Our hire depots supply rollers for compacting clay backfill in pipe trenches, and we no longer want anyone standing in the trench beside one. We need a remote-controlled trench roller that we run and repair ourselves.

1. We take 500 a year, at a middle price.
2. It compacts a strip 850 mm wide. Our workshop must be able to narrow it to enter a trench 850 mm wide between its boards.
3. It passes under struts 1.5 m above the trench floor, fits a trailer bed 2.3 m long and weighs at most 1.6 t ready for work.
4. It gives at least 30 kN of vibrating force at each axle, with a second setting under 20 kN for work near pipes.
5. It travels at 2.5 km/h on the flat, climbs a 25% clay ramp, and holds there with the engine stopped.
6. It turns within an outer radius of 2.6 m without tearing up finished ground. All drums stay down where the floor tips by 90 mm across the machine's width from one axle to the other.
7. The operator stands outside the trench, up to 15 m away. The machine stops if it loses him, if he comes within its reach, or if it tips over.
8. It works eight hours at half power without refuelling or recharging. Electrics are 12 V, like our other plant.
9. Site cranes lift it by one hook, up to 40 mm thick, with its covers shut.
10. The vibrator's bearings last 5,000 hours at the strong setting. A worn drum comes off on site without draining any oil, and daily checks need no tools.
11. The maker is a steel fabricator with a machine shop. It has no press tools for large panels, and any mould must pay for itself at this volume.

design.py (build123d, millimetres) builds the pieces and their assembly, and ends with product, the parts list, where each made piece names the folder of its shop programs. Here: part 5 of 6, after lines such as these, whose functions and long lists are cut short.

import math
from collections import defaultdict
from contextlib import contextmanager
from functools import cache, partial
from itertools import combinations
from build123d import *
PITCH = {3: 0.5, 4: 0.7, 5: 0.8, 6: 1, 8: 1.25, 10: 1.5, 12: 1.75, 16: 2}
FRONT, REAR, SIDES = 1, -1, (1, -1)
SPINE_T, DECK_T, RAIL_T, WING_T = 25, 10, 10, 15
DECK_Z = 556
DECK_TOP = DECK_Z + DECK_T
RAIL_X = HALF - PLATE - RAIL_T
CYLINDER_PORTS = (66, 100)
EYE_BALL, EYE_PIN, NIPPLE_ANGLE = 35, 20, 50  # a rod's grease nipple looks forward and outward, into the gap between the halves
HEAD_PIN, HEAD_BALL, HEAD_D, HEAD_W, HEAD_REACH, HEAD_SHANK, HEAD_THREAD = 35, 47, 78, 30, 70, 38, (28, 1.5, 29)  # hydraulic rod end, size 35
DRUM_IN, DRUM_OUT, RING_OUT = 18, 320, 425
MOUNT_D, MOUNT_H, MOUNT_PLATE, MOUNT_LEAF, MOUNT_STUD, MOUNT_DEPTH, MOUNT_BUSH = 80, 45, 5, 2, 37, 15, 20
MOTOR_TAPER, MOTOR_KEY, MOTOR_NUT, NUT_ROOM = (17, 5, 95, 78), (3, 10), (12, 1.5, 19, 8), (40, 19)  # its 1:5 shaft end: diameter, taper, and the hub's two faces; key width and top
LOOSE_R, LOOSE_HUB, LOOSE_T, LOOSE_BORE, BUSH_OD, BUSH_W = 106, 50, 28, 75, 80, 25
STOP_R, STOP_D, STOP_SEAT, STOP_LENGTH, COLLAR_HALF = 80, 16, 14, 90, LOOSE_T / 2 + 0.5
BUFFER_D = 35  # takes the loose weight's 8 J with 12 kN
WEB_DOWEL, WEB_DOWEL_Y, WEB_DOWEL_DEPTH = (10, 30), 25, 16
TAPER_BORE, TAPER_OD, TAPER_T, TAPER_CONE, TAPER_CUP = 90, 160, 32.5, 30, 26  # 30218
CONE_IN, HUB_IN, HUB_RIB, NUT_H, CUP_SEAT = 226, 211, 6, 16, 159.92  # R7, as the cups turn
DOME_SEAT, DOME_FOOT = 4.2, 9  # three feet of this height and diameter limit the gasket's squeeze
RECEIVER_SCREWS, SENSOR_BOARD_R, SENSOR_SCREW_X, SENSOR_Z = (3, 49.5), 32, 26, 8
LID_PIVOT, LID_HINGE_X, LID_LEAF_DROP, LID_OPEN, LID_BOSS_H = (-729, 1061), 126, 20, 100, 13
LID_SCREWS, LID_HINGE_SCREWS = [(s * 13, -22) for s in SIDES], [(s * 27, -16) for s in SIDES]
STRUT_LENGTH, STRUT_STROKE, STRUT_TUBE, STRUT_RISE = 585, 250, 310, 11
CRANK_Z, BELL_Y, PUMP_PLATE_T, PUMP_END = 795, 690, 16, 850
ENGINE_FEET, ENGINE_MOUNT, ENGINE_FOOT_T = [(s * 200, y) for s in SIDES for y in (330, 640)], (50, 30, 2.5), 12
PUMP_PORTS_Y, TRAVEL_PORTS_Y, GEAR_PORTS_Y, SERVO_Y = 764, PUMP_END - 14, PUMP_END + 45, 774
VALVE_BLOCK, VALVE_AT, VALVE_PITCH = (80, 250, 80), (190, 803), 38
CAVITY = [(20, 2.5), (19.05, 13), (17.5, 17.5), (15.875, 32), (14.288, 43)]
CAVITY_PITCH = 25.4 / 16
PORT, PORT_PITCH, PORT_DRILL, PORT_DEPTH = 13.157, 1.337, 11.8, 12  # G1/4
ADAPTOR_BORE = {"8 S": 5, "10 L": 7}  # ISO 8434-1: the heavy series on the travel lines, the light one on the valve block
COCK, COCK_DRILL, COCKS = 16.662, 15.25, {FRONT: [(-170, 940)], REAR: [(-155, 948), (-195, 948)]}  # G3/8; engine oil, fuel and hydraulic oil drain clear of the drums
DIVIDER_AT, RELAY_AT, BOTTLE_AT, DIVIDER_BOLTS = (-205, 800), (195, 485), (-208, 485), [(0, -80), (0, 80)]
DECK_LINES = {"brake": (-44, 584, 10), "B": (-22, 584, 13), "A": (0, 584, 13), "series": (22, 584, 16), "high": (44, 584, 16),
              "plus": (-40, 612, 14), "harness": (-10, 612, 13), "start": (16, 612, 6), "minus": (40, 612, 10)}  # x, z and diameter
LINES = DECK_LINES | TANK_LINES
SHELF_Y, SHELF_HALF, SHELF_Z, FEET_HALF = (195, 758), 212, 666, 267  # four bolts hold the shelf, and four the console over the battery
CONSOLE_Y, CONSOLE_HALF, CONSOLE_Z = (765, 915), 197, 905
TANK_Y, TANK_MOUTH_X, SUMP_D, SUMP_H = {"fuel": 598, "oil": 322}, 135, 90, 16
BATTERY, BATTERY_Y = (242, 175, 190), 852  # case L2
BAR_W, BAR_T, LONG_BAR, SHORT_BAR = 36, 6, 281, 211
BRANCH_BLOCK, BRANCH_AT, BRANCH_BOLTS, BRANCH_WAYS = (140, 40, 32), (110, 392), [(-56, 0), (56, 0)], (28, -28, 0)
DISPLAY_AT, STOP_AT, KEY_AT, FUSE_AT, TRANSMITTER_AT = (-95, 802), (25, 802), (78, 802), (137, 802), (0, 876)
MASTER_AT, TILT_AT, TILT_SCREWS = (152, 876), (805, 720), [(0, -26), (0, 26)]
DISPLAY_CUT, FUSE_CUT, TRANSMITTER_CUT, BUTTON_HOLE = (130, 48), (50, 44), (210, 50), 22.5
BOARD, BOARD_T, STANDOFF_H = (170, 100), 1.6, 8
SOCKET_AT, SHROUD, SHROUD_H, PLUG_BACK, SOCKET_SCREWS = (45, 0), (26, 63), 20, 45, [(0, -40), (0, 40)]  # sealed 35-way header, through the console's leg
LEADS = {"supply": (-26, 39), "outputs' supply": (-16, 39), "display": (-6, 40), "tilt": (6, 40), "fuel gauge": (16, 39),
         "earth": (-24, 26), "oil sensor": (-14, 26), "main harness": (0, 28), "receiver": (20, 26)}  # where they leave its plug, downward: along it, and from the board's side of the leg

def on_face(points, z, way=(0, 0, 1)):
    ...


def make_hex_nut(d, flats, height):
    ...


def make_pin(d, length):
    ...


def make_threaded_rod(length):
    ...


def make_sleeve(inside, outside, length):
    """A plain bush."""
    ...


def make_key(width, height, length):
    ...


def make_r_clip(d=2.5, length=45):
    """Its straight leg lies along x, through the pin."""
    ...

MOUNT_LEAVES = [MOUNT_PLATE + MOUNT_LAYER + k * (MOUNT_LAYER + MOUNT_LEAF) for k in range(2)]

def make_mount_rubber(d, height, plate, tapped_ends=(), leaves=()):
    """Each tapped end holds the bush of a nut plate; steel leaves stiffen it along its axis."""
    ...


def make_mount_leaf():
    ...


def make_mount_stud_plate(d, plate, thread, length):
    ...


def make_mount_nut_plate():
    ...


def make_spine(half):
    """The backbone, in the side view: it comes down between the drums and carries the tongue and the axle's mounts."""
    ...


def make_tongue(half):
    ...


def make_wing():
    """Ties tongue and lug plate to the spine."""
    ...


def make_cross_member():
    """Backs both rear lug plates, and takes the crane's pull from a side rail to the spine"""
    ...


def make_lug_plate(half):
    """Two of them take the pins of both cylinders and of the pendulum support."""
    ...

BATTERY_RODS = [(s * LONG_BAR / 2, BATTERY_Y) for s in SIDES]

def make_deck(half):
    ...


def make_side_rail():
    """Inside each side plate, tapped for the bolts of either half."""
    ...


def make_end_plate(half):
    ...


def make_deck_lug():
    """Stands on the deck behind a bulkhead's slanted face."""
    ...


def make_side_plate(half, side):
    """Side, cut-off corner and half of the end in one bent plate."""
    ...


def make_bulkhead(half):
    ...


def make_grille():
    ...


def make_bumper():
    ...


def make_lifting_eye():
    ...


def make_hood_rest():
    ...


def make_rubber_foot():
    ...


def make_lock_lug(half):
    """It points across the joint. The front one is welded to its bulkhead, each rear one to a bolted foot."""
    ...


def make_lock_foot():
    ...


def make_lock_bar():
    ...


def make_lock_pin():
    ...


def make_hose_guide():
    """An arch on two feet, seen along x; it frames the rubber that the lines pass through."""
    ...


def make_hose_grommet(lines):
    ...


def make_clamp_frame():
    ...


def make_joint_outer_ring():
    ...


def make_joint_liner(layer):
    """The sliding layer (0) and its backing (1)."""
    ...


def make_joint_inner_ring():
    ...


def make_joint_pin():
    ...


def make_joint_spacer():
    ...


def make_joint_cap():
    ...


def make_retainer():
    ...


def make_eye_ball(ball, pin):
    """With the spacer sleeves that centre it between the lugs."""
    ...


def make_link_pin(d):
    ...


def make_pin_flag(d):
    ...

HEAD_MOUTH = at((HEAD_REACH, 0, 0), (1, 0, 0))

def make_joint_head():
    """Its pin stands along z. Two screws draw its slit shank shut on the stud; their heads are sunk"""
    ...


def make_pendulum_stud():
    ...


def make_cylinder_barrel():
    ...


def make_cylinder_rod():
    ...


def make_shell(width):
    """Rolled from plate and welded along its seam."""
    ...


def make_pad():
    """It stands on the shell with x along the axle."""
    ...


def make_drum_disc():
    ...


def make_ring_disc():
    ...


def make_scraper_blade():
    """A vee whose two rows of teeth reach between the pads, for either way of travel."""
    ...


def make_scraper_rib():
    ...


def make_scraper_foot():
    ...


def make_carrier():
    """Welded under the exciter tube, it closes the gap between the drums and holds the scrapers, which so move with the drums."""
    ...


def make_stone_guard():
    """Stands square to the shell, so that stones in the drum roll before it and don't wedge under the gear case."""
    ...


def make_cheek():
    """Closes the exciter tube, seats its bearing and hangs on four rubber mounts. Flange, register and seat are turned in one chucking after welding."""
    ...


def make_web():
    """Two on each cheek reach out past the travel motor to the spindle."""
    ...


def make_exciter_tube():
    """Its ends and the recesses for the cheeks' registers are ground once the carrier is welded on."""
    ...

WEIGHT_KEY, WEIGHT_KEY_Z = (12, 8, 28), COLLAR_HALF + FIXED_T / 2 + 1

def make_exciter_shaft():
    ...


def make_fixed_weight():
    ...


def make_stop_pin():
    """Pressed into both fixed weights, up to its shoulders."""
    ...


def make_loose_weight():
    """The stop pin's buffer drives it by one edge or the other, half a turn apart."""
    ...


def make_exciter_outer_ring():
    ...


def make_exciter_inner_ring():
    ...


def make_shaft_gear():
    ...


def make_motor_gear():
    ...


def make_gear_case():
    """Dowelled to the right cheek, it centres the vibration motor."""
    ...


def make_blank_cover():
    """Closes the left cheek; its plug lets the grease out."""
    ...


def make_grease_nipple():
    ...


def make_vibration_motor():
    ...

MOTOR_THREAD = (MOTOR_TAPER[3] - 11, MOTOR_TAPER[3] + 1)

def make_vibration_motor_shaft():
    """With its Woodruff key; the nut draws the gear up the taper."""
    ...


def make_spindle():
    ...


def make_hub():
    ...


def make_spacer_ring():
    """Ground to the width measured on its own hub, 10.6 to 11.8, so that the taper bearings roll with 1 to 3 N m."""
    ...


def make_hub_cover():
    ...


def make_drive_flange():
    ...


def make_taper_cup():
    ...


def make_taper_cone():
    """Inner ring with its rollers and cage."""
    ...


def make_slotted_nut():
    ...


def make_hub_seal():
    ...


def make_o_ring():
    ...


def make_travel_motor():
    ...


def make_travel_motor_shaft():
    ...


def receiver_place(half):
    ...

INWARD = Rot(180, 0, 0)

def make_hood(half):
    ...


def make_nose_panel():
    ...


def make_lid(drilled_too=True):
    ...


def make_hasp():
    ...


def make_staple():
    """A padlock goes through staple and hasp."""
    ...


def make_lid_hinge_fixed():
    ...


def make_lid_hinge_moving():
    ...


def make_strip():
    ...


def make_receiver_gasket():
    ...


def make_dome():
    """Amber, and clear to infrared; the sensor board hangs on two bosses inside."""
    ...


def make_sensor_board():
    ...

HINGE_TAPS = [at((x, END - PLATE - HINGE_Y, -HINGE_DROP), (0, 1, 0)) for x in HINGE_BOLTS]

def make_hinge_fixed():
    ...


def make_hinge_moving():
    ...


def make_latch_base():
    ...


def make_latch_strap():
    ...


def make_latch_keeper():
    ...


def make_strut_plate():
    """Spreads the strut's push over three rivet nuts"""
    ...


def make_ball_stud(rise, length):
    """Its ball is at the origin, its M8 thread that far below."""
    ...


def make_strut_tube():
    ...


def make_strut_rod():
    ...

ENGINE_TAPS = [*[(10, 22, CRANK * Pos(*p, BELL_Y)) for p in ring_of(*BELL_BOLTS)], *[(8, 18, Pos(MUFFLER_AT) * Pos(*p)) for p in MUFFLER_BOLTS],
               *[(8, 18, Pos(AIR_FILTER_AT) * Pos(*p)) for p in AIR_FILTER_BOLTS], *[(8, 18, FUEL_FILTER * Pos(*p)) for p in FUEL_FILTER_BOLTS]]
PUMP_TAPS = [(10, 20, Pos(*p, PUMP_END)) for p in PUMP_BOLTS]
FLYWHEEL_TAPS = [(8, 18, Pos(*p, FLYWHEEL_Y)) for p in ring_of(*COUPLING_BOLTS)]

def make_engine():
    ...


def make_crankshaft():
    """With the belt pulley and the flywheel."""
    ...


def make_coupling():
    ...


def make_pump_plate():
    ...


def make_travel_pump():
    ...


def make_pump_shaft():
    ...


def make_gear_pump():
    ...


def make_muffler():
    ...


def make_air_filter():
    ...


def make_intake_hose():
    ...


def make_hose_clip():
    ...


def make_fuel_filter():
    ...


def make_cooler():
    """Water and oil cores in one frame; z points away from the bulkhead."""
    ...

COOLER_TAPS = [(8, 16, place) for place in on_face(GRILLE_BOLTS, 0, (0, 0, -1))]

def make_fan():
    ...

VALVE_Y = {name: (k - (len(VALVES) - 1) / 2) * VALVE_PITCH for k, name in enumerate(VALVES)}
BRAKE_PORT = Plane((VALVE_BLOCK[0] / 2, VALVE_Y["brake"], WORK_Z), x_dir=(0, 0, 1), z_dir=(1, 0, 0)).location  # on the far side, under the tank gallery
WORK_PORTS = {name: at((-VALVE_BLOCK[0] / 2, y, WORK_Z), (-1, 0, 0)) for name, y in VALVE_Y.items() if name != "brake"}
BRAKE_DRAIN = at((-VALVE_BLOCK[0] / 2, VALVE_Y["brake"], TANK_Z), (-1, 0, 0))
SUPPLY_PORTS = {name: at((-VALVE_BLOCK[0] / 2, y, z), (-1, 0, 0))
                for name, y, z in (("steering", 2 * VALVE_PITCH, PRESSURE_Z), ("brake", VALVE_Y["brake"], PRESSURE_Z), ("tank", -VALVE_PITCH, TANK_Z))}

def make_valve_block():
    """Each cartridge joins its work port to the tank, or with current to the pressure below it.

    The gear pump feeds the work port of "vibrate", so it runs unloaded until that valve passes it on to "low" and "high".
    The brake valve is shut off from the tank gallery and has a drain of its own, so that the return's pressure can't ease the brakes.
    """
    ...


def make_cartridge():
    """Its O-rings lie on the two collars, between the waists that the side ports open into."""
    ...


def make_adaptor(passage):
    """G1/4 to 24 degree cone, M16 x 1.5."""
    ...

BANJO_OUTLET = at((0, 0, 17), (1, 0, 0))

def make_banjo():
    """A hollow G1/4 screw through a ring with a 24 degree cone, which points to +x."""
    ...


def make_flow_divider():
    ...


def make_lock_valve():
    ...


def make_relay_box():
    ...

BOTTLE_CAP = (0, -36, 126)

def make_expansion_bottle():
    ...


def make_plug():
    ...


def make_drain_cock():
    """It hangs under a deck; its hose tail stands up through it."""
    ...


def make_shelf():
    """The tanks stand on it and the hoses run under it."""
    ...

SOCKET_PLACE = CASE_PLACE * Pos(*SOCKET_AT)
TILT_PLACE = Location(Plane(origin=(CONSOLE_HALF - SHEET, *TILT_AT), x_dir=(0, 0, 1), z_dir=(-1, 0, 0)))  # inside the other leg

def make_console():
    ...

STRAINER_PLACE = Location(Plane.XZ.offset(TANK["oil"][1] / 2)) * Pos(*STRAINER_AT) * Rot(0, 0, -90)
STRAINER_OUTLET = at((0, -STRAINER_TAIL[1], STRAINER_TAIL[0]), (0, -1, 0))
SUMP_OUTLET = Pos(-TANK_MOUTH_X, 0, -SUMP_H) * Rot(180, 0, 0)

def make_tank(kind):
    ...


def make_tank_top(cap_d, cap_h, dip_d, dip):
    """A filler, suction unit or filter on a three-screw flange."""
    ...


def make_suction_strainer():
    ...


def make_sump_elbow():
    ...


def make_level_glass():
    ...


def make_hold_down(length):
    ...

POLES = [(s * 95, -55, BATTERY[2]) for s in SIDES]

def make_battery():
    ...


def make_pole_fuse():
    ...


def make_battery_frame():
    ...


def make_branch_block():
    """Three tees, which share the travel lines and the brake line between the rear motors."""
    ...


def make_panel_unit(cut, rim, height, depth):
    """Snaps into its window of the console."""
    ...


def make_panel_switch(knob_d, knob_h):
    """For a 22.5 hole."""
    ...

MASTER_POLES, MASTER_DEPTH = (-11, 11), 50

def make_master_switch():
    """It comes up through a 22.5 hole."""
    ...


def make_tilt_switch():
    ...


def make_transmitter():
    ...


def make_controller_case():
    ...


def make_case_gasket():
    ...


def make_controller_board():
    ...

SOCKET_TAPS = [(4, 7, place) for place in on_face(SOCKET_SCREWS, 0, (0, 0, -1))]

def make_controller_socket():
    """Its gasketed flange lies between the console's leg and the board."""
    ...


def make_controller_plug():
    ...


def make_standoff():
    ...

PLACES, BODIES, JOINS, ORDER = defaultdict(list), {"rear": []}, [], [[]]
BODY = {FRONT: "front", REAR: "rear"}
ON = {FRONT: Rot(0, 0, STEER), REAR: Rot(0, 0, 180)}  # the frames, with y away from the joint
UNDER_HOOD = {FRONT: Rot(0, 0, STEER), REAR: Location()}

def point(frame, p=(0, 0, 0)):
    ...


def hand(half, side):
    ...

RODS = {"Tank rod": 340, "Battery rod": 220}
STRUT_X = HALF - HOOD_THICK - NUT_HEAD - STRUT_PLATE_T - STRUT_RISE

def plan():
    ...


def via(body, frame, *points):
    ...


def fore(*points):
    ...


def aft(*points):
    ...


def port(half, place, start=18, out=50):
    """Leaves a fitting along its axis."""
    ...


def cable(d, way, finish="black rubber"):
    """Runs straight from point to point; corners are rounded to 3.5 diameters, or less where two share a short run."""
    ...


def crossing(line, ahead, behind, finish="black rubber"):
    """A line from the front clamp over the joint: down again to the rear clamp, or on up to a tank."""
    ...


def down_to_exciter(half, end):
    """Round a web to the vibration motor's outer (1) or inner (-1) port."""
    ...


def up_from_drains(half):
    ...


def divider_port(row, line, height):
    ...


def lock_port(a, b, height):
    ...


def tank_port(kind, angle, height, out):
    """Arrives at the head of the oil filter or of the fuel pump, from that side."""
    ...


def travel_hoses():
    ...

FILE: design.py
def into_tee(line, top):
    return via("rear", ON[REAR] * Pos(*BRANCH_AT), (BRANCH_WAYS[line], 0, top), (BRANCH_WAYS[line], 0, DECK_TOP + BRANCH_BLOCK[2] + 18))


def from_sump(kind, out):
    return via("rear", ON[REAR] * Pos(0, TANK_Y[kind], SHELF_Z) * SUMP_OUTLET, (-26, 0, 14), (-out, 0, 14))


def into_cock(half, k, top):
    return via(BODY[half], ON[half] * Pos(*COCKS[half][k]), (0, 0, top), (0, 0, DECK_Z + 26))

def hoses():
    work, supply = [{name: Pos(*VALVE_AT, DECK_TOP) * p for name, p in ports.items()} for ports in (WORK_PORTS, SUPPLY_PORTS)]
    barrel = {side: [via(f"{hand(FRONT, side)} barrel", PLACES["Cylinder barrel"][side < 0], (x, 0, 41), (x, 0, 75)) for x in CYLINDER_PORTS] for side in SIDES}
    return travel_hoses() + [
        # Travel: pump to flow divider, and on to the rear tees
        cable(13, fore((-80, TRAVEL_PORTS_Y, CRANK_Z - 25)) + divider_port(3, 0, CRANK_Z - 25)[::-1]),
        cable(13, fore((-80, TRAVEL_PORTS_Y, CRANK_Z + 25)) + divider_port(3, 1, CRANK_Z + 25)[::-1]),
        crossing("A", divider_port(2, 0, 695) + fore((-75, 843, 707), (-95, 773, 592), (-66, 514, 575), (-38, 350, 576), (-29, 238, 585)), aft((-7, 277, 590), (66, 397, 656)) + into_tee(0, 655)),
        crossing("B", divider_port(2, 1, 705) + fore((-156, 750, 725), (-113, 693, 583), (-85, 531, 575), (-53, 311, 580), (-76, 265, 595)), aft((51, 265, 631), (61, 343, 656)) + into_tee(1, 655)),
        crossing("brake", divider_port(2, 2, 691) + fore((-169, 814, 770), (-138, 690, 575), (-143, 360, 578), (-119, 312, 586), (-118, 243, 597)), aft((76, 222, 601), (102, 334, 645)) + into_tee(2, 652)),
        # The gear pump draws straight from the tank by a 25 bore; the charge pump draws from the filter's head, and the travel pump's case drains, by 16 bores
        crossing("suction", fore((-18, GEAR_PORTS_Y, 719), (-18, GEAR_PORTS_Y, 590), (56, 711, 586), (51, 369, 592), (40, 305, 587)),
                 aft((-8, 203, 733)) + via("rear", ON[REAR] * Pos(0, TANK_Y["oil"], SHELF_Z) * STRAINER_PLACE * STRAINER_OUTLET, (0, 0, 0))),
        crossing("charge", fore((0, SERVO_Y, 719), (0, SERVO_Y, 626), (45, 661, 637), (89, 621, 597), (84, 295, 584)),
                 aft((-51, 110, 744), (-TANK_MOUTH_X, 185, 884), (-TANK_MOUTH_X, 190, 994)) + tank_port("oil", 270, 28, 28)[1:]),
        crossing("pump drain", fore((54, PUMP_PORTS_Y, CRANK_Z + 35), (134, PUMP_PORTS_Y, CRANK_Z + 35), (122, 739, 717), (114, 668, 584), (108, 311, 596)),
                 aft((-79, 112, 706), (-203, 180, 838)) + tank_port("oil", 222, 28, 130)),
        # Return and drains
        cable(16, port(FRONT, supply["tank"], out=93) + fore((100, 681, 658), (171, 665, 657), (150, 412, 641), (167, 273, 754), (160, 196, 765), (160, 116, 765))),
        crossing("return", fore((-160, 116, 765), (-160, 249, 765), (-149, 245, 667), (-111, 240, 639)),
                 aft((54, 109, 745), (16, 184, 847)) + tank_port("oil", 312, 28, 138)),
        crossing("motor drain", up_from_drains(FRONT) + fore((-75, 494, 612), (-73, 331, 610), (-10, 315, 586)),
                 aft((36, 102, 749), (-159, 194, 798), (-235, 235, 902)) + tank_port("oil", 180, 28, 85)),
        cable(10, up_from_drains(REAR) + aft((-85, 470, 600), (-120, 260, 606), (-135, 165, 606), (-235, 200, 800), (-236, 370, 900)) + tank_port("oil", 145, 28, 110)),
        cable(12, from_sump("oil", 65) + aft((-195, 484, 620), (-174, 782, 592), (-120, 854, 603)) + into_cock(REAR, 1, 675)),
        cable(12, from_sump("fuel", 76) + aft((-189, 676, 626), (-154, 797, 614)) + into_cock(REAR, 0, 622)),
        cable(12, fore((-60, 636, 630), (-60, 720, 630), (-145, 830, 625)) + into_cock(FRONT, 0, 624)),
        # Brakes; their valve drains to the travel pump's case, which holds under 0.4 bar even at 10 degrees C
        cable(8, fore((54, PUMP_PORTS_Y, 750), (84, PUMP_PORTS_Y, 750), (105, 796, 665)) + port(FRONT, supply["brake"], out=46)[::-1]),
        cable(8, port(FRONT, Pos(*VALVE_AT, DECK_TOP) * BRAKE_PORT * BANJO_OUTLET, 24, 55) + fore((215, 822, 721), (120, 829, 721), (60, 830, 690), (-108, 811, 700), (-169, 813, 720)) + divider_port(3, 2, 690)[::-1]),
        cable(10, port(FRONT, Pos(*VALVE_AT, DECK_TOP) * BRAKE_DRAIN, out=60) + fore((40, 822, 665), (-90, 790, 680), (-92, PUMP_PORTS_Y, 750), (-54, PUMP_PORTS_Y, 750))),
        # Vibration, in hoses of 10 bore: the oil passes both motors from their outer port to their inner, or both the other way, so that both exciters are set alike
        cable(16, fore((22, GEAR_PORTS_Y, 719), (22, GEAR_PORTS_Y, 635), (36, 801, 637)) + port(FRONT, work["vibrate"], out=125)[::-1]),
        cable(16, port(FRONT, work["low"], out=28) + fore((26, 779, 615), (-14, 709, 597)) + down_to_exciter(FRONT, 1)),
        crossing("series", down_to_exciter(FRONT, -1)[::-1] + fore((-6, 262, 597)), aft((-88, 451, 585), (-93, 484, 593), (-73, 519, 606)) + down_to_exciter(REAR, 1)),
        crossing("high", port(FRONT, work["high"], out=134) + fore((-13, 740, 582), (21, 535, 578), (12, 299, 578), (35, 237, 578)), aft((-44, 258, 600), (-12, 398, 612)) + down_to_exciter(REAR, -1)),
        # Steering: each cylinder's head is joined to the other's rod side; the lock valve signals its load to the pump
        cable(10, fore((56, GEAR_PORTS_Y, 755), (95, GEAR_PORTS_Y, 755)) + port(FRONT, supply["steering"], out=62)[::-1]),
        cable(6, fore((50, GEAR_PORTS_Y, 815), (130, GEAR_PORTS_Y, 815), (208, 721, 791), (226, 567, 718), (242, 327, 647)) + lock_port(0, 0, 735)[::-1]),
        cable(10, port(FRONT, work["left"], out=37) + fore((89, 818, 604), (127, 696, 575), (130, 310, 579), (155, 283, 611), (184, 269, 644)) + lock_port(1, 1, 666)[::-1]),
        cable(10, port(FRONT, work["right"], out=86) + fore((69, 849, 578), (139, 702, 574), (145, 276, 579), (140, 262, 668), (200, 250, 707)) + lock_port(1, -1, 705)[::-1]),
        cable(10, lock_port(-1, 1, 660) + fore((146, 220, 660)) + barrel[1][0][::-1]),
        cable(10, lock_port(-1, -1, 655) + fore((146, 186, 655)) + barrel[1][1][::-1]),
        cable(10, barrel[1][0] + fore((57, 204, 667), (-71, 196, 661)) + barrel[-1][1][::-1]),
        cable(10, barrel[1][1] + fore((93, 118, 658), (-93, 215, 719)) + barrel[-1][0][::-1]),
        # Fuel, kept low and away from the exhaust
        crossing("fuel", fore((178, 567, 838), (178, 515, 838), (247, 511, 793), (241, 397, 699), (104, 268, 647), (82, 221, 644)),
                 aft((-13, 75, 698), (-92, 193, 798), (-122, 201, 1036), (-98, 283, 1032), (-63, 454, 992)) + tank_port("fuel", 270, 22, 80)),
        cable(8, fore((178, 593, 838), (178, 636, 838), (247, 621, 838), (250, 382, 757), (164, 284, 692), (-190, 291, 692), (-226, 385, 850), (-190, 385, 850))),
        crossing("fuel return", fore((-190, 340, 820), (-214, 340, 820), (-196, 276, 718), (-135, 269, 671), (49, 251, 668), (152, 203, 650)),
                 aft((-44, 71, 711), (-122, 99, 771), (-151, 146, 1045), (-56, 272, 1043), (-57, 543, 990)) + tank_port("fuel", 0, 22, 80)),
        # Coolant
        cable(8, fore((-20, 90, 1170), (-130, 105, 1180), (-190, 175, 1165), (-232, 260, 880), (-232, 380, 740)) + via("front", ON[FRONT] * Pos(*BOTTLE_AT, DECK_TOP) * Pos(BOTTLE_CAP), (0, 0, 40), (0, 0, 0))),
        cable(24, fore((0, 235, 1000), (0, 157, 1000), (90, 190, 1131), (90, 116, 1140)), "#303030 rubber"),  # moulded, as is the next
        cable(24, fore((-100, 262, 790), (-100, 215, 790), (-100, 160, 765), (-100, 116, 765)), "#303030 rubber"),
    ]


def into_controller(lead, drop):
    """Up into the controller's plug."""
    y, depth = LEADS[lead]
    return via("rear", ON[REAR] * SOCKET_PLACE * Pos(-SHROUD[0] / 2 - 2, y, -depth), (-drop, 0, 0), (0, 0, 0))


def receiver_lead(half):
    return via(f"{BODY[half]} hood", UNDER_HOOD[half] * receiver_place(half), (0, 0, DOME_SEAT + SENSOR_Z - BOARD_T), (0, 0, -70))


def terminal(unit_at, depth, dx, dy, drop):
    """Leaves a unit of the console downward."""
    x, y = unit_at[0] + dx, unit_at[1] + dy
    return aft((x, y, CONSOLE_Z - depth), (x, y, CONSOLE_Z - drop))


def harness():
    fuse, key, button, display, master = (partial(terminal, *unit) for unit in ((FUSE_AT, 30), (KEY_AT, 42), (STOP_AT, 42), (DISPLAY_AT, 30), (MASTER_AT, MASTER_DEPTH)))
    plus, minus = [lambda z, x=x, y=y, top=top + stud: aft((x, BATTERY_Y + y, DECK_TOP + top), (x, BATTERY_Y + y, z)) for (x, y, top), stud in zip(POLES, (32, 0))]
    relay = lambda x, y, top: fore((RELAY_AT[0] + x, RELAY_AT[1] + y, DECK_TOP + 60), (RELAY_AT[0] + x, RELAY_AT[1] + y, top))
    red, coil_z, (battery_side, machine_side) = "red rubber", DECK_TOP + VALVE_BLOCK[2] + 40, MASTER_POLES
    return [
        # Battery, main fuse, master switch, starter, alternator and relay box; the starter's lead runs in a sleeve
        cable(10, plus(852) + aft((74, 892, 777)) + master(0, battery_side, 107)[::-1], red),
        crossing("plus", fore((-165, 490, 760), (-165, 442, 760), (-162, 391, 663), (-169, 255, 627), (-93, 246, 624)), aft((68, 233, 634), (187, 314, 653), (189, 691, 646), (157, 791, 650)) + master(0, machine_side, 265)[::-1], red),
        crossing("minus", fore((100, 262, 720), (100, 219, 720), (135, 236, 626)), aft((-120, 223, 628), (-25, 327, 644), (-97, 629, 611), (-184, 806, 603), (-148, 820, 794)) + minus(785)[::-1]),
        cable(6, fore((-190, 490, 745), (-190, 440, 745), (-140, 285, 640), (0, 280, 660), (170, 292, 665)) + relay(-15, -45, 660)[::-1], red),
        cable(4, fore((-185, 490, 780), (-185, 436, 768), (-179, 296, 661), (35, 285, 631), (172, 307, 651)) + relay(-5, -52, 639)[::-1], red),
        cable(6, fore((165, 400, 915), (165, 430, 915), (236, 480, 840), (215, 490, 690)) + relay(15, -20, 656)[::-1], red),
        cable(5, relay(22, -52, 656) + fore((208, 380, 710), (208, 240, 800), (60, 240, 900), (60, 240, 960), (60, 275, 960)), red),  # glow plugs
        cable(6, relay(10, -45, 656) + fore((190, 380, 720), (190, 210, 800), (60, 212, 950), (20, 212, 950), (20, 188, 950))),  # fan
        cable(5, relay(-24, -8, 656) + fore((155, 477, 680), (105, 477, 680))),  # earth
        # Oil pressure, coolant temperature and charge
        cable(4, fore((160, 515, 735), (184, 515, 735)) + relay(-4, 22, 656)[::-1]),
        cable(4, fore((30, 255, 925), (30, 236, 925), (120, 232, 850), (200, 260, 800), (220, 400, 720)) + relay(24, -36, 656)[::-1]),
        cable(4, fore((185, 400, 895), (185, 424, 895), (240, 470, 820), (226, 484, 700)) + relay(24, -4, 656)[::-1]),
        # Fuse box, key switch, stop button and controller
        cable(5, master(0, machine_side, 72) + aft((168, 856, 819)) + fuse(-18, -12, 85)[::-1], red),
        cable(5, fuse(-18, 0, 62) + key(5, 0, 62)[::-1], red),
        cable(5, key(-2, 5, 70) + fuse(-18, 12, 70)[::-1], red),
        crossing("start", relay(8, -10, 656) + fore((193, 417, 645), (182, 288, 663), (54, 254, 579)),
                 aft((-91, 248, 652), (-8, 333, 652), (-115, 703, 642), (-137, 764, 648), (-124, 767, 816)) + key(-2, -5, 92)[::-1], red),
        cable(4, fuse(-6, 12, 80) + button(4, 0, 80)[::-1], red),
        cable(4, button(-4, 0, 90) + aft((-83, 825, 823)) + into_controller("outputs' supply", 18), red),
        cable(4, fuse(6, 12, 100) + aft((-78, 826, 806)) + into_controller("supply", 26), red),
        cable(4, minus(780) + aft((-140, 806, 782)) + into_controller("earth", 46)),
        cable(4, minus(786) + aft((60, 778, 786)) + fuse(6, -12, 110)[::-1]),
        cable(4, fuse(18, 12, 106) + display(30, 10, 106)[::-1]),
        cable(5, display(0, 0, 80) + aft((-120, 830, 810)) + into_controller("display", 22)),
        cable(4, via("rear", ON[REAR] * TILT_PLACE, (20, 0, 12), (60, 0, 12)) + aft((110, 842, 792)) + into_controller("tilt", 36)),
        cable(4, tank_port("fuel", 90, 22, 93)[::-1] + aft((5, 732, 929), (98, 766, 878)) + fuse(18, -12, 48)[::-1]),  # lift pump
        cable(4, tank_port("fuel", 100, 12, 144)[::-1] + aft((-140, 748, 810), (-130, 850, 790)) + into_controller("fuel gauge", 42)),
        cable(5, terminal(TRANSMITTER_AT, 45, 70, 0, 80) + fuse(18, 0, 80)[::-1]),
        crossing("harness", relay(-4, -20, 663) + fore((174, 345, 689), (184, 239, 658), (57, 248, 598)),
                 aft((-14, 244, 617), (-46, 362, 632), (-92, 508, 613), (-129, 686, 580)) + into_controller("main harness", 249)),
        # Receivers and oil sensor; the receivers' leads follow the hoods' hinges, the front one down the hood's right wall, away from the exhaust, and through a slack loop
        cable(4, receiver_lead(REAR) + via("rear hood", ON[REAR], (-190, 600, 1060), (-205, 700, 975), (-232, 790, 925), (-228, 900, 915), (-215, 945, 790)) + aft((-165, 945, 720), (-168, 890, 730))
              + into_controller("receiver", 90)),
        cable(4, receiver_lead(FRONT) + via("front hood", ON[FRONT], (215, 640, 1140), (258, 660, 1050), (258, 860, 900), (205, 928, 800), (90, 942, 705))
              + fore((0, 945, 675), (40, 955, 590), (196, 965, 601), (232, 940, 614), (253, 717, 575), (228, 590, 626), (237, 554, 650)) + relay(22, 20, 638)[::-1]),
        cable(4, tank_port("oil", 90, 30, 118)[::-1] + aft((-238, 445, 940), (-238, 740, 740), (-172, 745, 715)) + into_controller("oil sensor", 115)),
        # Valves, pump and engine solenoids
        *[cable(5, relay(-24 + 6 * k, 36, 656) + fore((150, 580, 668 + 5 * k), (136 - 3 * k, VALVE_AT[1] + y - 25, 668 + 5 * k), (136, VALVE_AT[1] + y, coil_z), (VALVE_AT[0] - 34, VALVE_AT[1] + y, coil_z)))
          for k, y in enumerate(VALVE_Y.values())],
        cable(5, relay(22, 50, 656) + fore((226, 560, 690), (226, 690, 770), (165, SERVO_Y, 877), (75, SERVO_Y, 877))),
        cable(5, relay(12, 50, 656) + fore((218, 560, 684), (218, 680, 745), (130, 722, 715), (-110, 722, 705), (-110, SERVO_Y, 877), (-75, SERVO_Y, 877))),
        cable(6, relay(-15, 10, 682) + fore((199, 608, 663), (144, 673, 628), (-67, 661, 604), (-143, 684, 635), (-183, 635, 839), (-170, 565, 890), (-170, 545, 890))),
    ]


# ================================================================ What each piece is

S235, S355, DC01, C45, CRMO = "mild steel S235", "structural steel S355", "steel DC01", "steel C45", "alloy steel 42CrMo4"
IRON, STAINLESS, EPDM = "ductile iron", "stainless steel 304", "rubber EPDM"
BLACK, WHITE, ZINC, BRIGHT = "#121214 paint", "#f4f5f8 plastic", "zinc steel", "steel"
RUBBER = {"material": "rubber", "finish": "black rubber"}
PLASTIC = {"material": "PA6", "finish": "black plastic"}
GE45 = "maintenance-free spherical plain bearing GE 45 UK-2RS, 45 x 68 x 32"
JOINT_HEAD = "hydraulic rod end GIHR-K 35, bore 35, female M28 x 1.5 with clamp screws, with spacer sleeves, 153 kN"
CYLINDER = "hydraulic cylinder 45/22 x 165, spherical eyes for 20 mm pins, 100 bar"
AXLE_MOUNT = "rubber buffer mount 80 x 45 M12 with two steel interleaves, 70 Shore, stud 37 mm and tapped hole"
COUNTER_MOUNT = "rubber buffer mount 80 x 45 M12 with two steel interleaves, 70 Shore, two tapped holes"
FOOT_MOUNT = "rubber buffer mount 50 x 30 M10, 70 Shore, two studs 28 mm"
NJ2212 = "cylindrical roller bearing NJ 2212 C4, 60 x 110 x 28"
TAPER_BEARING = "taper roller bearing 30218, 90 x 160 x 32.5"
GEAR_MOTOR = "reversible hydraulic gear motor 8 cm3, 250 bar, flange 80 A2, 1:5 taper shaft with key, case drain"
ORBITAL_MOTOR = "hydraulic orbital wheel motor 160 cm3, 350 bar, 14-tooth spline, with spring-applied multi-disc brake and two case drains"
DIESEL = "three-cylinder water-cooled diesel engine 14.6 kW at 2400 rpm, with 12 V starter, glow plugs, 40 A alternator, stop and speed solenoids, oil pressure switch and coolant sender"
PISTON_PUMP = "variable axial piston pump 10 cm3, closed loop, 330 bar, SAE A, with 21 bar charge pump and 12 V servo"
COOLER = "water and oil cooler with 12 V 200 W fan motor and its thermostat"
LID_HINGE = "concealed torque hinge 66 wide, 2 N m, stop at 100 degrees"
HOOD_HINGE = "cranked steel hood hinge 110 wide, 10 mm pin"
LATCH = "rubber draw latch 135 long"
GAS_SPRING = "gas spring 8/18, stroke 250, length 585, 200 N, end damping, ball sockets"


def made(material, finish=BLACK):
    return {"material": material, "finish": finish}


def standard(name):
    return {"bought": name}


def bought(name, grams, *threads, material="steel", finish=ZINC, **more):
    return {"bought": name, "grams": grams, "material": material, "finish": finish, **({"threads": list(threads)} if threads else {}), **more}


def thread(d, depth, place=Location(), male=False, pitch=None):
    """It runs from the place down its z."""
    return {"male": male, "d": d, "pitch": pitch or PITCH[d], "from": point(place), "to": point(place, (0, 0, -depth))}


def threads(taps):
    return [thread(*tap) for tap in taps]


def flange_bolt(d, length):
    return bought(f"hex flange bolt M{d} x {length}, class 8.8, zinc plated, DIN 6921", round(0.0062 * d * d * (length + 2.4 * d), 1), thread(d, length, male=True))


def flange_nut(d):
    return bought(f"serrated flange nut M{d}, class 8, zinc plated, DIN 6923", round(0.0125 * d ** 3, 1), thread(d, d, Pos(0, 0, d)))


PANEL_THREAD, MOUNT_THREAD = thread(22, 14, male=True, pitch=1.5), thread(12, MOUNT_DEPTH, INWARD)
PIECES = {
    # Chassis
    "Front spine": made(S355),
    "Rear spine": made(S355),
    "Front tongue": made(S355),
    "Rear tongue": made(S355),
    "Front lug": made(S355),
    "Rear lug": made(S355),
    "Wing": made(S355),
    "Cross member": made(S355),
    "Front deck": made(S355),
    "Rear deck": {**made(S355), "threads": [thread(8, DECK_T, p) for p in on_face(BATTERY_RODS, DECK_T)]},
    "Side rail": made(S355),
    "Front end plate": made(S355),
    "Rear end plate": made(S355),
    "Deck lug": made(S355),
    "Battery frame": made(S355),
    "Drain cock": bought("ball drain cock G3/8 with hose tail and outlet cap, brass", 95, thread(COCK, DECK_T, male=True, pitch=PORT_PITCH), material="brass", finish="nickel"),
    # Bolted plates and what they carry
    "Front right side plate": made(S235),
    "Front left side plate": made(S235),
    "Rear left side plate": made(S235),
    "Rear right side plate": made(S235),
    "Front bulkhead": made(S235),
    "Rear bulkhead": made(S235),
    "Grille": made(DC01, "dark grey paint"),
    "Bumper": made(EPDM, "black rubber"),
    "Lifting eye": made(S355),
    "Hood rest": made(S235, ZINC),
    "Rubber foot": standard("FOOT 16x4"),
    "Front lock lug": made(S355),
    "Rear lock lug": made(S355),
    "Lock foot": made(S355),
    "Lock bar": made(S355, "red paint"),
    "Lock pin": made(CRMO, ZINC),
    "R-clip": bought("R-clip 2.5 mm, for 9 to 13 mm pin, DIN11024, zinc-plated", 4.1, material="spring steel"),
    "Hose guide": made(S235),
    "Hose grommet": made("rubber CR", "black rubber"),
    "Rear hose grommet": made("rubber CR", "black rubber"),
    "Clamp frame": made(S235),
    # Centre joint and steering
    "Joint outer ring": bought(GE45, 150, finish=BRIGHT),
    "Joint liner backing": bought(GE45, 24, finish="bronze"),
    "Joint liner": bought(GE45, 10, material="PTFE", finish="dark grey plastic"),
    "Joint inner ring": bought(GE45, 240, finish=BRIGHT),
    "Joint pin": made(CRMO, "blackened steel"),
    "Joint spacer": made(C45, "blackened steel"),
    "Joint cap": made(C45, "blackened steel"),
    "Retainer": made(S355),
    "Pendulum stud": made(CRMO, ZINC),
    "Joint head": bought(JOINT_HEAD, 1050, thread(HEAD_THREAD[0], HEAD_THREAD[2], HEAD_MOUTH, pitch=HEAD_THREAD[1])),
    "Joint head ball": bought(JOINT_HEAD, 200, finish=BRIGHT),
    "Cylinder barrel": bought(CYLINDER, 2800, finish=BLACK),
    "Cylinder rod": bought(CYLINDER, 1100, finish="chrome"),
    "Cylinder ball": bought(CYLINDER, 120, finish=BRIGHT),
    "Link pin": made(CRMO, ZINC),
    "Pin flag": made(S355, ZINC),
    "Pendulum pin": made(CRMO, ZINC),
    "Pendulum flag": made(S355, ZINC),
    # Axles and exciters
    "Axle mount stud": bought(AXLE_MOUNT, 225, thread(12, MOUNT_STUD, male=True)),
    "Axle mount rubber": bought(AXLE_MOUNT, 185, **RUBBER),
    "Axle mount leaf": bought(AXLE_MOUNT, 63, finish=BRIGHT),
    "Axle mount nut": bought(AXLE_MOUNT, 205, MOUNT_THREAD),
    "Counter mount rubber": bought(COUNTER_MOUNT, 180, **RUBBER),
    "Counter mount leaf": bought(COUNTER_MOUNT, 63, finish=BRIGHT),
    "Counter mount nut": bought(COUNTER_MOUNT, 205, MOUNT_THREAD),
    "Cheek": made(S355),
    "Web": made(S355),
    "Exciter tube": made(S355),
    "Carrier": made(S355),
    "Stone guard": made(S355),
    "Tube dowel": standard("ISO2338 8x24"),
    "Case dowel": standard("ISO2338 6x20"),
    "Spindle dowel": standard("ISO2338 10x30"),
    "Grease nipple": bought("grease nipple DIN 71412 A, G1/4", 14, thread(PORT, 7, male=True, pitch=PORT_PITCH)),
    "Exciter shaft": made(CRMO, BRIGHT),
    "Fixed weight": made(S355, BRIGHT),
    "Loose weight": made(S355, BRIGHT),
    "Weight bush": bought("wrapped composite bush 75 x 80 x 25", 118, finish="bronze"),
    "Weight key": bought("parallel key DIN6885 A 12 x 8 x 28, steel C45", 19, finish=BRIGHT),
    "Stop pin": made(CRMO, BRIGHT),
    "Stop buffer": bought("polyurethane buffer bush 16 x 35 x 28, 90 Shore A, oil-proof", 26, material="TPU", finish="#b8482c rubber"),
    "Exciter bearing outer": bought(NJ2212, 900, finish=BRIGHT),
    "Exciter bearing inner": bought(NJ2212, 300, finish=BRIGHT),
    "Vibration motor": bought(GEAR_MOTOR, 2600, material="aluminium", finish="aluminium"),
    "Vibration motor shaft": bought(GEAR_MOTOR, 280, thread(MOTOR_NUT[0], MOTOR_THREAD[1] - MOTOR_THREAD[0], Pos(0, 0, MOTOR_THREAD[1]), True, MOTOR_NUT[1]), finish=BRIGHT),
    "Motor nut": bought("all-metal lock nut M12 x 1.5, hexagon 19, 8 high", 13, thread(MOTOR_NUT[0], MOTOR_NUT[3], Pos(0, 0, MOTOR_NUT[3]), pitch=MOTOR_NUT[1])),
    "Shaft gear": made(CRMO, BRIGHT),
    "Motor gear": made(CRMO, BRIGHT),
    "Gear case": made(S355),
    "Blank cover": made(S355),
    # Hubs, drums and scrapers
    "Travel motor": bought(ORBITAL_MOTOR, 9500, material="cast iron", finish=BLACK),
    "Travel motor shaft": bought(ORBITAL_MOTOR, 2000, finish=BRIGHT),
    "Spindle": made(IRON, BRIGHT),
    "Hub": made(IRON, BRIGHT),
    "Taper bearing cup": bought(TAPER_BEARING, 825, finish=BRIGHT),
    "Taper bearing cone": bought(TAPER_BEARING, 1675, finish=BRIGHT),
    "Spacer ring": made(C45, BRIGHT),
    "Hub seal": bought("cassette hub seal 130 x 160 x 14.5 with its own running sleeve and three mud lips, nbr", 260, material="rubber NBR", finish="black rubber"),
    "Slotted nut": bought("self-locking slotted bearing nut KM 18, M90 x 2", 560, thread(TAPER_BORE, NUT_H, Pos(0, 0, NUT_H), pitch=2), finish=BRIGHT),
    "Drive flange": made(C45, BRIGHT),
    "Hub O-ring": standard("ORING 155x3"),
    "Hub cover": made(IRON),
    "Drum shell": made(S355),
    "Drum disc": made(S355),
    "Ring shell": made(S355),
    "Ring disc": made(S355),
    "Pad": made(S355),
    "Scraper blade": made(S355),
    "Scraper rib": made(S355),
    "Scraper foot": made(S355),
    # Engine bay
    "Engine": bought(DIESEL, 82000, *threads(ENGINE_TAPS), material="cast iron", finish="grey paint"),
    "Crankshaft": bought(DIESEL, 19000, *threads(FLYWHEEL_TAPS), finish=BRIGHT),
    "Engine mount stud": bought(FOOT_MOUNT, 54.5, thread(10, 28, male=True)),
    "Engine mount rubber": bought(FOOT_MOUNT, 57, **RUBBER),
    "Coupling": bought("flexible flywheel coupling, pilot 190, SAE A 9-tooth spline, 120 N m", 900, finish="blackened steel"),
    "Pump plate": made(S355, ZINC),
    "Travel pump": bought(PISTON_PUMP, 10500, *threads(PUMP_TAPS), material="cast iron", finish=BLACK),
    "Travel pump shaft": bought(PISTON_PUMP, 1800, finish=BRIGHT),
    "Gear pump": bought("gear pump 12.5 cm3, SAE A, relief valve 220 bar, with 6.6 l/min priority outlet, 67 bar, unloaded without a load signal", 3600, material="aluminium", finish="aluminium"),
    "Muffler": bought("insulated exhaust silencer with lagged tail pipe, for a 15 kW diesel", 5500, finish="dark grey paint"),
    "Air filter": bought("dry air filter, 5 inch, with bracket and indicator", 1400, **PLASTIC),
    "Intake hose": bought("moulded intake hose, bore 36, 180 degree bend, EPDM", 150, material=EPDM, finish="black rubber"),
    "Hose clip": bought("worm-drive hose clip 32-50, 9 wide, DIN 3017", 18),
    "Fuel filter": bought("diesel filter with water separator", 700, material="aluminium", finish="aluminium"),
    "Cooler": bought(COOLER, 12500, *threads(COOLER_TAPS), material="aluminium", finish=BLACK),
    "Expansion bottle": bought("coolant expansion bottle 0.7 l with cap and foot", 150, material="PP", finish="#e4e0d0 plastic"),
    "Cooler fan": bought(COOLER, 400, **PLASTIC),
    "Valve block": made("aluminium 6061-T6", "aluminium"),
    "Cartridge valve": bought("solenoid cartridge valve 3/2, size 08, 12 V 20 W, 250 bar, 20 l/min at a drop of 7 bar", 340, thread(CAVITY[1][0], 10, male=True, pitch=CAVITY_PITCH), finish="blackened steel"),
    "Adaptor": bought("straight hydraulic adaptor G1/4 to 24 degree cone 8 S, with seal", 40, thread(PORT, 10, male=True, pitch=PORT_PITCH)),
    "Banjo": bought("hydraulic banjo fitting G1/4 to 24 degree cone 8 S, with seals", 90, thread(PORT, 10, male=True, pitch=PORT_PITCH)),
    "Plug": bought("sealed hexagon socket plug G1/4, 400 bar", 18, thread(PORT, 10, male=True, pitch=PORT_PITCH)),
    "Flow divider": bought("hydraulic flow divider 1:1:2 with return and brake galleries and a screw-in 0.6 mm orifice between its two front drum outlets, 30 l/min, 350 bar", 5500, finish=BLACK),
    "Lock valve": bought("double pilot-operated check valve with shock valves and load signal port, 20 l/min, 350 bar", 1100),
    "Relay box": bought("sealed relay and fuse box 12 V: start and glow relays, fuses 60 A, 50 A, 25 A, harness sockets", 380, **PLASTIC),
    # Rear bay
    "Branch block": made(C45, ZINC),
    "Shelf": made(S235),
    "Fuel tank": made("HDPE", "black plastic"),
    "Oil tank": made("HDPE", "#e4e0d0 plastic"),
    "Fuel filler": bought("fuel filler with vented cap, strainer and flange gasket", 160, **PLASTIC),
    "Fuel pump unit": bought("in-tank diesel lift pump 12 V 24 W with return port, level sender and flange gasket", 420, **PLASTIC),
    "Oil filler breather": bought("hydraulic filler breather with flange gasket", 160, **PLASTIC),
    "Return suction filter": bought("in-tank return suction filter 40 l/min, with drain ports, temperature sensor and flange gasket", 900, material="aluminium", finish="aluminium"),
    "Suction strainer": bought("flanged suction strainer 50 l/min, 125 micron, with elbow for a 25 hose and flange gasket", 260, material="aluminium", finish="aluminium"),
    "Sump elbow": bought("push-in tank elbow with NBR bush, for a 20 hole", 14, **PLASTIC),
    "Level glass": bought("push-in oil level glass with NBR seal, for a 25 hole", 8, material="PC", finish="clear"),
    "Long bar": made(S235, ZINC),
    "Short bar": made(S235, ZINC),
    "Tank rod": standard("ROD M8x340"),
    "Battery rod": standard("ROD M8x220"),
    "Battery": bought("lead-acid starter battery 12 V 60 Ah 540 A, case L2", 15000, **PLASTIC),
    "Pole fuse": bought("battery pole clamp with 250 A main fuse and insulating cover", 110, material="PA6", finish="red plastic"),
    "Master switch": bought("battery master switch 22 mm with key, 12 V 250 A", 150, thread(22, 10, Pos(0, 0, 10), True, 1.5), material="PA6", finish="red plastic"),
    "Tilt switch": bought("sealed tilt switch 12 V, damped, opens at 45 degrees in any direction", 70, **PLASTIC),
    "Console": made(S235),
    "Display": bought("snap-in serial machine display 12 V 3 W", 260, **PLASTIC),
    "Fuse box": bought("snap-in blade fuse box 12 V with earth bar and fuses 40 A, 10 A, 25 A, 10 A", 90, **PLASTIC),
    "Stop button": bought("emergency stop button 22 mm, 40 mm head, twist release, 2 NC, 12 V 25 A", 60, PANEL_THREAD, material="PA6", finish="red plastic"),
    "Key switch": bought("ignition key switch 22 mm, off, on, start, 12 V 30 A", 70, PANEL_THREAD, material="zinc", finish="chrome"),
    "Panel nut": bought("thin panel nut M22x1.5, hexagon 27, 4 thick, brass", 8, thread(22, 4, Pos(0, 0, 4), pitch=1.5), material="brass", finish="nickel"),
    "Transmitter": bought("infrared remote control transmitter with two joysticks, second signal of short range, battery and solar cells", 800, material="ABS", finish="dark grey plastic"),
    "Controller board": made("FR4", "green plastic"),
    "Controller case": made("PC-ABS V0", "black plastic"),
    "Case gasket": made(EPDM, "black rubber"),
    "Controller socket": bought("sealed 35-way vertical board header, 4 mm pitch, 17 A contacts, with flange gasket", 38, *threads(SOCKET_TAPS), **PLASTIC),
    "Controller plug": bought("sealed keyed 35-way plug with latch and angled wire relief, 4 mm pitch, 17 A contacts", 55, **PLASTIC),
    "Standoff": bought("male-female hexagon standoff M3 x 8 + 6, 5.5 across flats, brass", 1.78, thread(3, 5.25, Pos(0, 0, -0.75), True), thread(3, 6, Pos(0, 0, STANDOFF_H)), material="brass", finish="nickel"),
    # Hoods
    "Front hood": made("HDPE", WHITE),
    "Rear hood": made("HDPE", WHITE),
    "Nose panel": made(S235),
    "Lid": made("ASA", WHITE),
    "Hasp": made(STAINLESS, "stainless steel"),
    "Staple": made(STAINLESS, "stainless steel"),
    "Lid hinge fixed": bought(LID_HINGE, 42, material="zinc", finish=BLACK),
    "Lid hinge moving": bought(LID_HINGE, 80, *[thread(5, 6, p) for p in on_face(LID_SCREWS, -LID_LEAF_DROP)], material="zinc", finish=BLACK),
    "Strip": made("ASA", "#33363c plastic"),
    "Receiver gasket": made(EPDM, "black rubber"),
    "Dome": made("PC", "#f0a040 plastic"),
    "Sensor board": made("FR4", "green plastic"),
    "Hood hinge fixed": bought(HOOD_HINGE, 440, *[thread(10, 12, p) for p in HINGE_TAPS]),
    "Hood hinge moving": bought(HOOD_HINGE, 310),
    "Latch base": bought(LATCH, 16, **PLASTIC),
    "Latch strap": bought(LATCH, 50, **RUBBER),
    "Latch keeper": bought("keeper for a rubber draw latch", 10, **PLASTIC),
    "Strut tube": bought(GAS_SPRING, 200, finish=BLACK),
    "Strut rod": bought(GAS_SPRING, 140, finish="chrome"),
    "Strut plate": made(S235, ZINC),
    "Frame stud": bought(GAS_SPRING, 28, thread(8, 9.5, Pos(0, 0, STRUT_X - RAIL_X), True)),
    "Hood stud": bought(GAS_SPRING, 18, thread(8, 24, Pos(0, 0, -STRUT_RISE), True)),
    # Fasteners
    "Rivet nut": bought("blind rivet nut M8, flat head, sheet 3-5.5, steel", 7.3, thread(8, 8, Pos(0, 0, -11))),
    "Sunk nut": bought("sealed closed-end countersunk rivet nut M5, 16.5 long, grip 3.5-5.5, steel", 2.9, thread(5, 9, Pos(0, 0, -6))),
    "Bolt M6x20": flange_bolt(6, 20),
    "Bolt M8x16": flange_bolt(8, 16),
    "Bolt M8x20": flange_bolt(8, 20),
    "Bolt M8x25": flange_bolt(8, 25),
    "Bolt M8x35": flange_bolt(8, 35),
    "Bolt M8x40": flange_bolt(8, 40),
    "Bolt M8x90": flange_bolt(8, 90),
    "Bolt M10x16": flange_bolt(10, 16),
    "Bolt M10x20": flange_bolt(10, 20),
    "Bolt M10x25": flange_bolt(10, 25),
    "Bolt M10x30": flange_bolt(10, 30),
    "Bolt M10x35": flange_bolt(10, 35),
    "Bolt M10x45": flange_bolt(10, 45),
    "Bolt M12x25": flange_bolt(12, 25),
    "Bolt M12x40": flange_bolt(12, 40),
    "Bolt M12x60": flange_bolt(12, 60),
    "Nut M8": flange_nut(8),
    "Nut M10": flange_nut(10),
    "Nut M12": flange_nut(12),
    "Nut M5": standard("ISO7040 M5"),
    "Cap screw M10x35": standard("ISO4762 M10x35"),
    "Cap screw M12x35": standard("ISO4762 M12x35"),
    "Cap screw M16x80": standard("ISO4762 M16x80"),
    "Countersunk screw": standard("ISO10642 M10x20"),
    "Countersunk screw M6x25": standard("ISO10642 M6x25"),
    "Screw M3x6": standard("ISO7045 M3x6"),
    "Screw M4x10": standard("ISO7045 M4x10"),
    "Screw M5x10": standard("ISO7045 M5x10"),
    "Screw M5x12": standard("ISO7045 M5x12"),
    "Screw M5x16": standard("ISO7045 M5x16"),
    "Screw M5x20": standard("ISO7045 M5x20"),
    "Tapping screw 2.9x9.5": standard("TAPPING 2.9x9.5"),
    # The valve block's hose ports
    "Valve adaptor": bought("straight hydraulic adaptor G1/4 to 24 degree cone 10 L, 315 bar, with seal", 40, thread(PORT, 10, male=True, pitch=PORT_PITCH)),
}


def copies(name, piece):
    return [place * piece for place in PLACES[name]]


if __name__ == "__main__":
    plan()
    assembly = Compound(children=[
        *copies("Front spine", make_spine(FRONT)),  # Front spine
        *copies("Rear spine", make_spine(REAR)),  # Rear spine
        *copies("Front tongue", make_tongue(FRONT)),  # Front tongue
        *copies("Rear tongue", make_tongue(REAR)),  # Rear tongue
        *copies("Front lug", make_lug_plate(FRONT)),  # Front lug
        *copies("Rear lug", make_lug_plate(REAR)),  # Rear lug
        *copies("Wing", make_wing()),  # Wing
        *copies("Cross member", make_cross_member()),  # Cross member
        *copies("Front deck", make_deck(FRONT)),  # Front deck
        *copies("Rear deck", make_deck(REAR)),  # Rear deck
        *copies("Side rail", make_side_rail()),  # Side rail
        *copies("Front end plate", make_end_plate(FRONT)),  # Front end plate
        *copies("Rear end plate", make_end_plate(REAR)),  # Rear end plate
        *copies("Deck lug", make_deck_lug()),  # Deck lug
        *copies("Battery frame", make_battery_frame()),  # Battery frame
        *copies("Drain cock", make_drain_cock()),  # Drain cock
        *copies("Front right side plate", make_side_plate(FRONT, 1)),  # Front right side plate
        *copies("Front left side plate", make_side_plate(FRONT, -1)),  # Front left side plate
        *copies("Rear left side plate", make_side_plate(REAR, 1)),  # Rear left side plate
        *copies("Rear right side plate", make_side_plate(REAR, -1)),  # Rear right side plate
        *copies("Front bulkhead", make_bulkhead(FRONT)),  # Front bulkhead
        *copies("Rear bulkhead", make_bulkhead(REAR)),  # Rear bulkhead
        *copies("Grille", make_grille()),  # Grille
        *copies("Bumper", make_bumper()),  # Bumper
        *copies("Lifting eye", make_lifting_eye()),  # Lifting eye
        *copies("Hood rest", make_hood_rest()),  # Hood rest
        *copies("Rubber foot", make_rubber_foot()),  # Rubber foot
        *copies("Front lock lug", make_lock_lug(FRONT)),  # Front lock lug
        *copies("Rear lock lug", make_lock_lug(REAR)),  # Rear lock lug
        *copies("Lock foot", make_lock_foot()),  # Lock foot
        *copies("Lock bar", make_lock_bar()),  # Lock bar
        *copies("Lock pin", make_lock_pin()),  # Lock pin
        *copies("R-clip", make_r_clip()),  # R-clip

        *copies("Hose guide", make_hose_guide()),  # Hose guide
        *copies("Hose grommet", make_hose_grommet(LINES)),  # Hose grommet
        *copies("Rear hose grommet", make_hose_grommet(DECK_LINES)),  # Rear hose grommet
        *copies("Clamp frame", make_clamp_frame()),  # Clamp frame
        *copies("Joint outer ring", make_joint_outer_ring()),  # Joint outer ring
        *copies("Joint liner backing", make_joint_liner(1)),  # Joint liner backing
        *copies("Joint liner", make_joint_liner(0)),  # Joint liner
        *copies("Joint inner ring", make_joint_inner_ring()),  # Joint inner ring
        *copies("Joint pin", make_joint_pin()),  # Joint pin
        *copies("Joint spacer", make_joint_spacer()),  # Joint spacer
        *copies("Joint cap", make_joint_cap()),  # Joint cap
        *copies("Retainer", make_retainer()),  # Retainer
        *copies("Pendulum stud", make_pendulum_stud()),  # Pendulum stud
        *copies("Joint head", make_joint_head()),  # Joint head
        *copies("Joint head ball", make_eye_ball(HEAD_BALL, HEAD_PIN)),  # Joint head ball
        *copies("Cylinder barrel", make_cylinder_barrel()),  # Cylinder barrel
        *copies("Cylinder rod", make_cylinder_rod()),  # Cylinder rod
        *copies("Cylinder ball", make_eye_ball(EYE_BALL, EYE_PIN)),  # Cylinder ball
        *copies("Link pin", make_link_pin(EYE_PIN)),  # Link pin
        *copies("Pin flag", make_pin_flag(EYE_PIN)),  # Pin flag
        *copies("Pendulum pin", make_link_pin(HEAD_PIN)),  # Pendulum pin
        *copies("Pendulum flag", make_pin_flag(HEAD_PIN)),  # Pendulum flag
        *copies("Axle mount stud", make_mount_stud_plate(MOUNT_D, MOUNT_PLATE, 12, MOUNT_STUD)),  # Axle mount stud
        *copies("Axle mount rubber", make_mount_rubber(MOUNT_D, MOUNT_H, MOUNT_PLATE, [MOUNT_H], MOUNT_LEAVES)),  # Axle mount rubber
        *copies("Axle mount leaf", make_mount_leaf()),  # Axle mount leaf
        *copies("Axle mount nut", make_mount_nut_plate()),  # Axle mount nut
        *copies("Counter mount rubber", make_mount_rubber(MOUNT_D, MOUNT_H, MOUNT_PLATE, [0, MOUNT_H], MOUNT_LEAVES)),  # Counter mount rubber
        *copies("Counter mount leaf", make_mount_leaf()),  # Counter mount leaf
        *copies("Counter mount nut", make_mount_nut_plate()),  # Counter mount nut
        *copies("Cheek", make_cheek()),  # Cheek
        *copies("Web", make_web()),  # Web
        *copies("Exciter tube", make_exciter_tube()),  # Exciter tube
        *copies("Carrier", make_carrier()),  # Carrier
        *copies("Stone guard", make_stone_guard()),  # Stone guard
        *copies("Tube dowel", make_pin(8, 24)),  # Tube dowel
        *copies("Case dowel", make_pin(6, 20)),  # Case dowel
        *copies("Spindle dowel", make_pin(*WEB_DOWEL)),  # Spindle dowel
        *copies("Grease nipple", make_grease_nipple()),  # Grease nipple
        *copies("Exciter shaft", make_exciter_shaft()),  # Exciter shaft
        *copies("Fixed weight", make_fixed_weight()),  # Fixed weight
        *copies("Loose weight", make_loose_weight()),  # Loose weight
        *copies("Weight bush", make_sleeve(LOOSE_BORE, BUSH_OD, BUSH_W)),  # Weight bush
        *copies("Weight key", make_key(*WEIGHT_KEY)),  # Weight key
        *copies("Stop pin", make_stop_pin()),  # Stop pin
        *copies("Stop buffer", make_sleeve(STOP_D, BUFFER_D, LOOSE_T)),  # Stop buffer
        *copies("Exciter bearing outer", make_exciter_outer_ring()),  # Exciter bearing outer
        *copies("Exciter bearing inner", make_exciter_inner_ring()),  # Exciter bearing inner
        *copies("Vibration motor", make_vibration_motor()),  # Vibration motor
        *copies("Vibration motor shaft", make_vibration_motor_shaft()),  # Vibration motor shaft
        *copies("Motor nut", make_hex_nut(MOTOR_NUT[0], *MOTOR_NUT[2:])),  # Motor nut
        *copies("Shaft gear", make_shaft_gear()),  # Shaft gear
        *copies("Motor gear", make_motor_gear()),  # Motor gear
        *copies("Gear case", make_gear_case()),  # Gear case
        *copies("Blank cover", make_blank_cover()),  # Blank cover
        *copies("Travel motor", make_travel_motor()),  # Travel motor
        *copies("Travel motor shaft", make_travel_motor_shaft()),  # Travel motor shaft
        *copies("Spindle", make_spindle()),  # Spindle
        *copies("Hub", make_hub()),  # Hub
        *copies("Taper bearing cup", make_taper_cup()),  # Taper bearing cup
        *copies("Taper bearing cone", make_taper_cone()),  # Taper bearing cone
        *copies("Spacer ring", make_spacer_ring()),  # Spacer ring
        *copies("Hub seal", make_hub_seal()),  # Hub seal
        *copies("Slotted nut", make_slotted_nut()),  # Slotted nut
        *copies("Drive flange", make_drive_flange()),  # Drive flange
        *copies("Hub O-ring", make_o_ring()),  # Hub O-ring
        *copies("Hub cover", make_hub_cover()),  # Hub cover
        *copies("Drum shell", make_shell(DRUM_OUT - DRUM_IN)),  # Drum shell
        *copies("Drum disc", make_drum_disc()),  # Drum disc
        *copies("Ring shell", make_shell(RING_OUT - DRUM_OUT)),  # Ring shell
        *copies("Ring disc", make_ring_disc()),  # Ring disc
        *copies("Pad", make_pad()),  # Pad
        *copies("Scraper blade", make_scraper_blade()),  # Scraper blade
        *copies("Scraper rib", make_scraper_rib()),  # Scraper rib
        *copies("Scraper foot", make_scraper_foot()),  # Scraper foot
        *copies("Engine", make_engine()),  # Engine
        *copies("Crankshaft", make_crankshaft()),  # Crankshaft
        *copies("Engine mount stud", make_mount_stud_plate(ENGINE_MOUNT[0], ENGINE_MOUNT[2], 10, 28)),  # Engine mount stud
        *copies("Engine mount rubber", make_mount_rubber(*ENGINE_MOUNT)),  # Engine mount rubber
        *copies("Coupling", make_coupling()),  # Coupling
        *copies("Pump plate", make_pump_plate()),  # Pump plate
        *copies("Travel pump", make_travel_pump()),  # Travel pump
        *copies("Travel pump shaft", make_pump_shaft()),  # Travel pump shaft
        *copies("Gear pump", make_gear_pump()),  # Gear pump
        *copies("Muffler", make_muffler()),  # Muffler
        *copies("Air filter", make_air_filter()),  # Air filter
        *copies("Intake hose", make_intake_hose()),  # Intake hose
        *copies("Hose clip", make_hose_clip()),  # Hose clip
        *copies("Fuel filter", make_fuel_filter()),  # Fuel filter
        *copies("Cooler", make_cooler()),  # Cooler
        *copies("Expansion bottle", make_expansion_bottle()),  # Expansion bottle
        *copies("Cooler fan", make_fan()),  # Cooler fan
        *copies("Valve block", make_valve_block()),  # Valve block
        *copies("Cartridge valve", make_cartridge()),  # Cartridge valve
        *copies("Adaptor", make_adaptor(ADAPTOR_BORE["8 S"])),  # Adaptor
        *copies("Valve adaptor", make_adaptor(ADAPTOR_BORE["10 L"])),  # Valve adaptor
        *copies("Banjo", make_banjo()),  # Banjo
        *copies("Plug", make_plug()),  # Plug
        *copies("Flow divider", make_flow_divider()),  # Flow divider
        *copies("Lock valve", make_lock_valve()),  # Lock valve
        *copies("Relay box", make_relay_box()),  # Relay box
        *copies("Branch block", make_branch_block()),  # Branch block
        *copies("Shelf", make_shelf()),  # Shelf
        *copies("Fuel tank", make_tank("fuel")),  # Fuel tank
        *copies("Oil tank", make_tank("oil")),  # Oil tank
        *copies("Fuel filler", make_tank_top(56, 45, 44, 90)),  # Fuel filler
        *copies("Fuel pump unit", make_tank_top(46, 35, 36, 275)),  # Fuel pump unit
        *copies("Oil filler breather", make_tank_top(54, 42, 44, 90)),  # Oil filler breather
        *copies("Return suction filter", make_tank_top(56, 50, 46, 240)),  # Return suction filter
        *copies("Suction strainer", make_suction_strainer()),  # Suction strainer
        *copies("Sump elbow", make_sump_elbow()),  # Sump elbow
        *copies("Level glass", make_level_glass()),  # Level glass
        *copies("Long bar", make_hold_down(LONG_BAR)),  # Long bar
        *copies("Short bar", make_hold_down(SHORT_BAR)),  # Short bar
        *copies("Tank rod", make_threaded_rod(RODS["Tank rod"])),  # Tank rod
        *copies("Battery rod", make_threaded_rod(RODS["Battery rod"])),  # Battery rod
        *copies("Battery", make_battery()),  # Battery
        *copies("Pole fuse", make_pole_fuse()),  # Pole fuse
        *copies("Master switch", make_master_switch()),  # Master switch
        *copies("Tilt switch", make_tilt_switch()),  # Tilt switch
        *copies("Console", make_console()),  # Console
        *copies("Display", make_panel_unit(DISPLAY_CUT, 6, 10, 30)),  # Display
        *copies("Fuse box", make_panel_unit(FUSE_CUT, 4, 22, 30)),  # Fuse box
        *copies("Stop button", make_panel_switch(40, 32)),  # Stop button
        *copies("Key switch", make_panel_switch(22, 22)),  # Key switch
        *copies("Panel nut", make_hex_nut(22, 27, 4)),  # Panel nut
        *copies("Transmitter", make_transmitter()),  # Transmitter
        *copies("Controller board", make_controller_board()),  # Controller board
        *copies("Controller case", make_controller_case()),  # Controller case
        *copies("Case gasket", make_case_gasket()),  # Case gasket
        *copies("Controller socket", make_controller_socket()),  # Controller socket
        *copies("Controller plug", make_controller_plug()),  # Controller plug
        *copies("Standoff", make_standoff()),  # Standoff
        *copies("Front hood", make_hood(FRONT)),  # Front hood
        *copies("Rear hood", make_hood(REAR)),  # Rear hood
        *copies("Nose panel", make_nose_panel()),  # Nose panel
        *copies("Lid", make_lid()),  # Lid
        *copies("Hasp", make_hasp()),  # Hasp
        *copies("Staple", make_staple()),  # Staple
        *copies("Lid hinge fixed", make_lid_hinge_fixed()),  # Lid hinge fixed
        *copies("Lid hinge moving", make_lid_hinge_moving()),  # Lid hinge moving
        *copies("Strip", make_strip()),  # Strip
        *copies("Receiver gasket", make_receiver_gasket()),  # Receiver gasket
        *copies("Dome", make_dome()),  # Dome
        *copies("Sensor board", make_sensor_board()),  # Sensor board
        *copies("Hood hinge fixed", make_hinge_fixed()),  # Hood hinge fixed
        *copies("Hood hinge moving", make_hinge_moving()),  # Hood hinge moving
        *copies("Latch base", make_latch_base()),  # Latch base
        *copies("Latch strap", make_latch_strap()),  # Latch strap
        *copies("Latch keeper", make_latch_keeper()),  # Latch keeper
        *copies("Strut tube", make_strut_tube()),  # Strut tube
        *copies("Strut rod", make_strut_rod()),  # Strut rod
        *copies("Strut plate", make_strut_plate()),  # Strut plate
        *copies("Frame stud", make_ball_stud(RAIL_X - STRUT_X, 9.5)),  # Frame stud
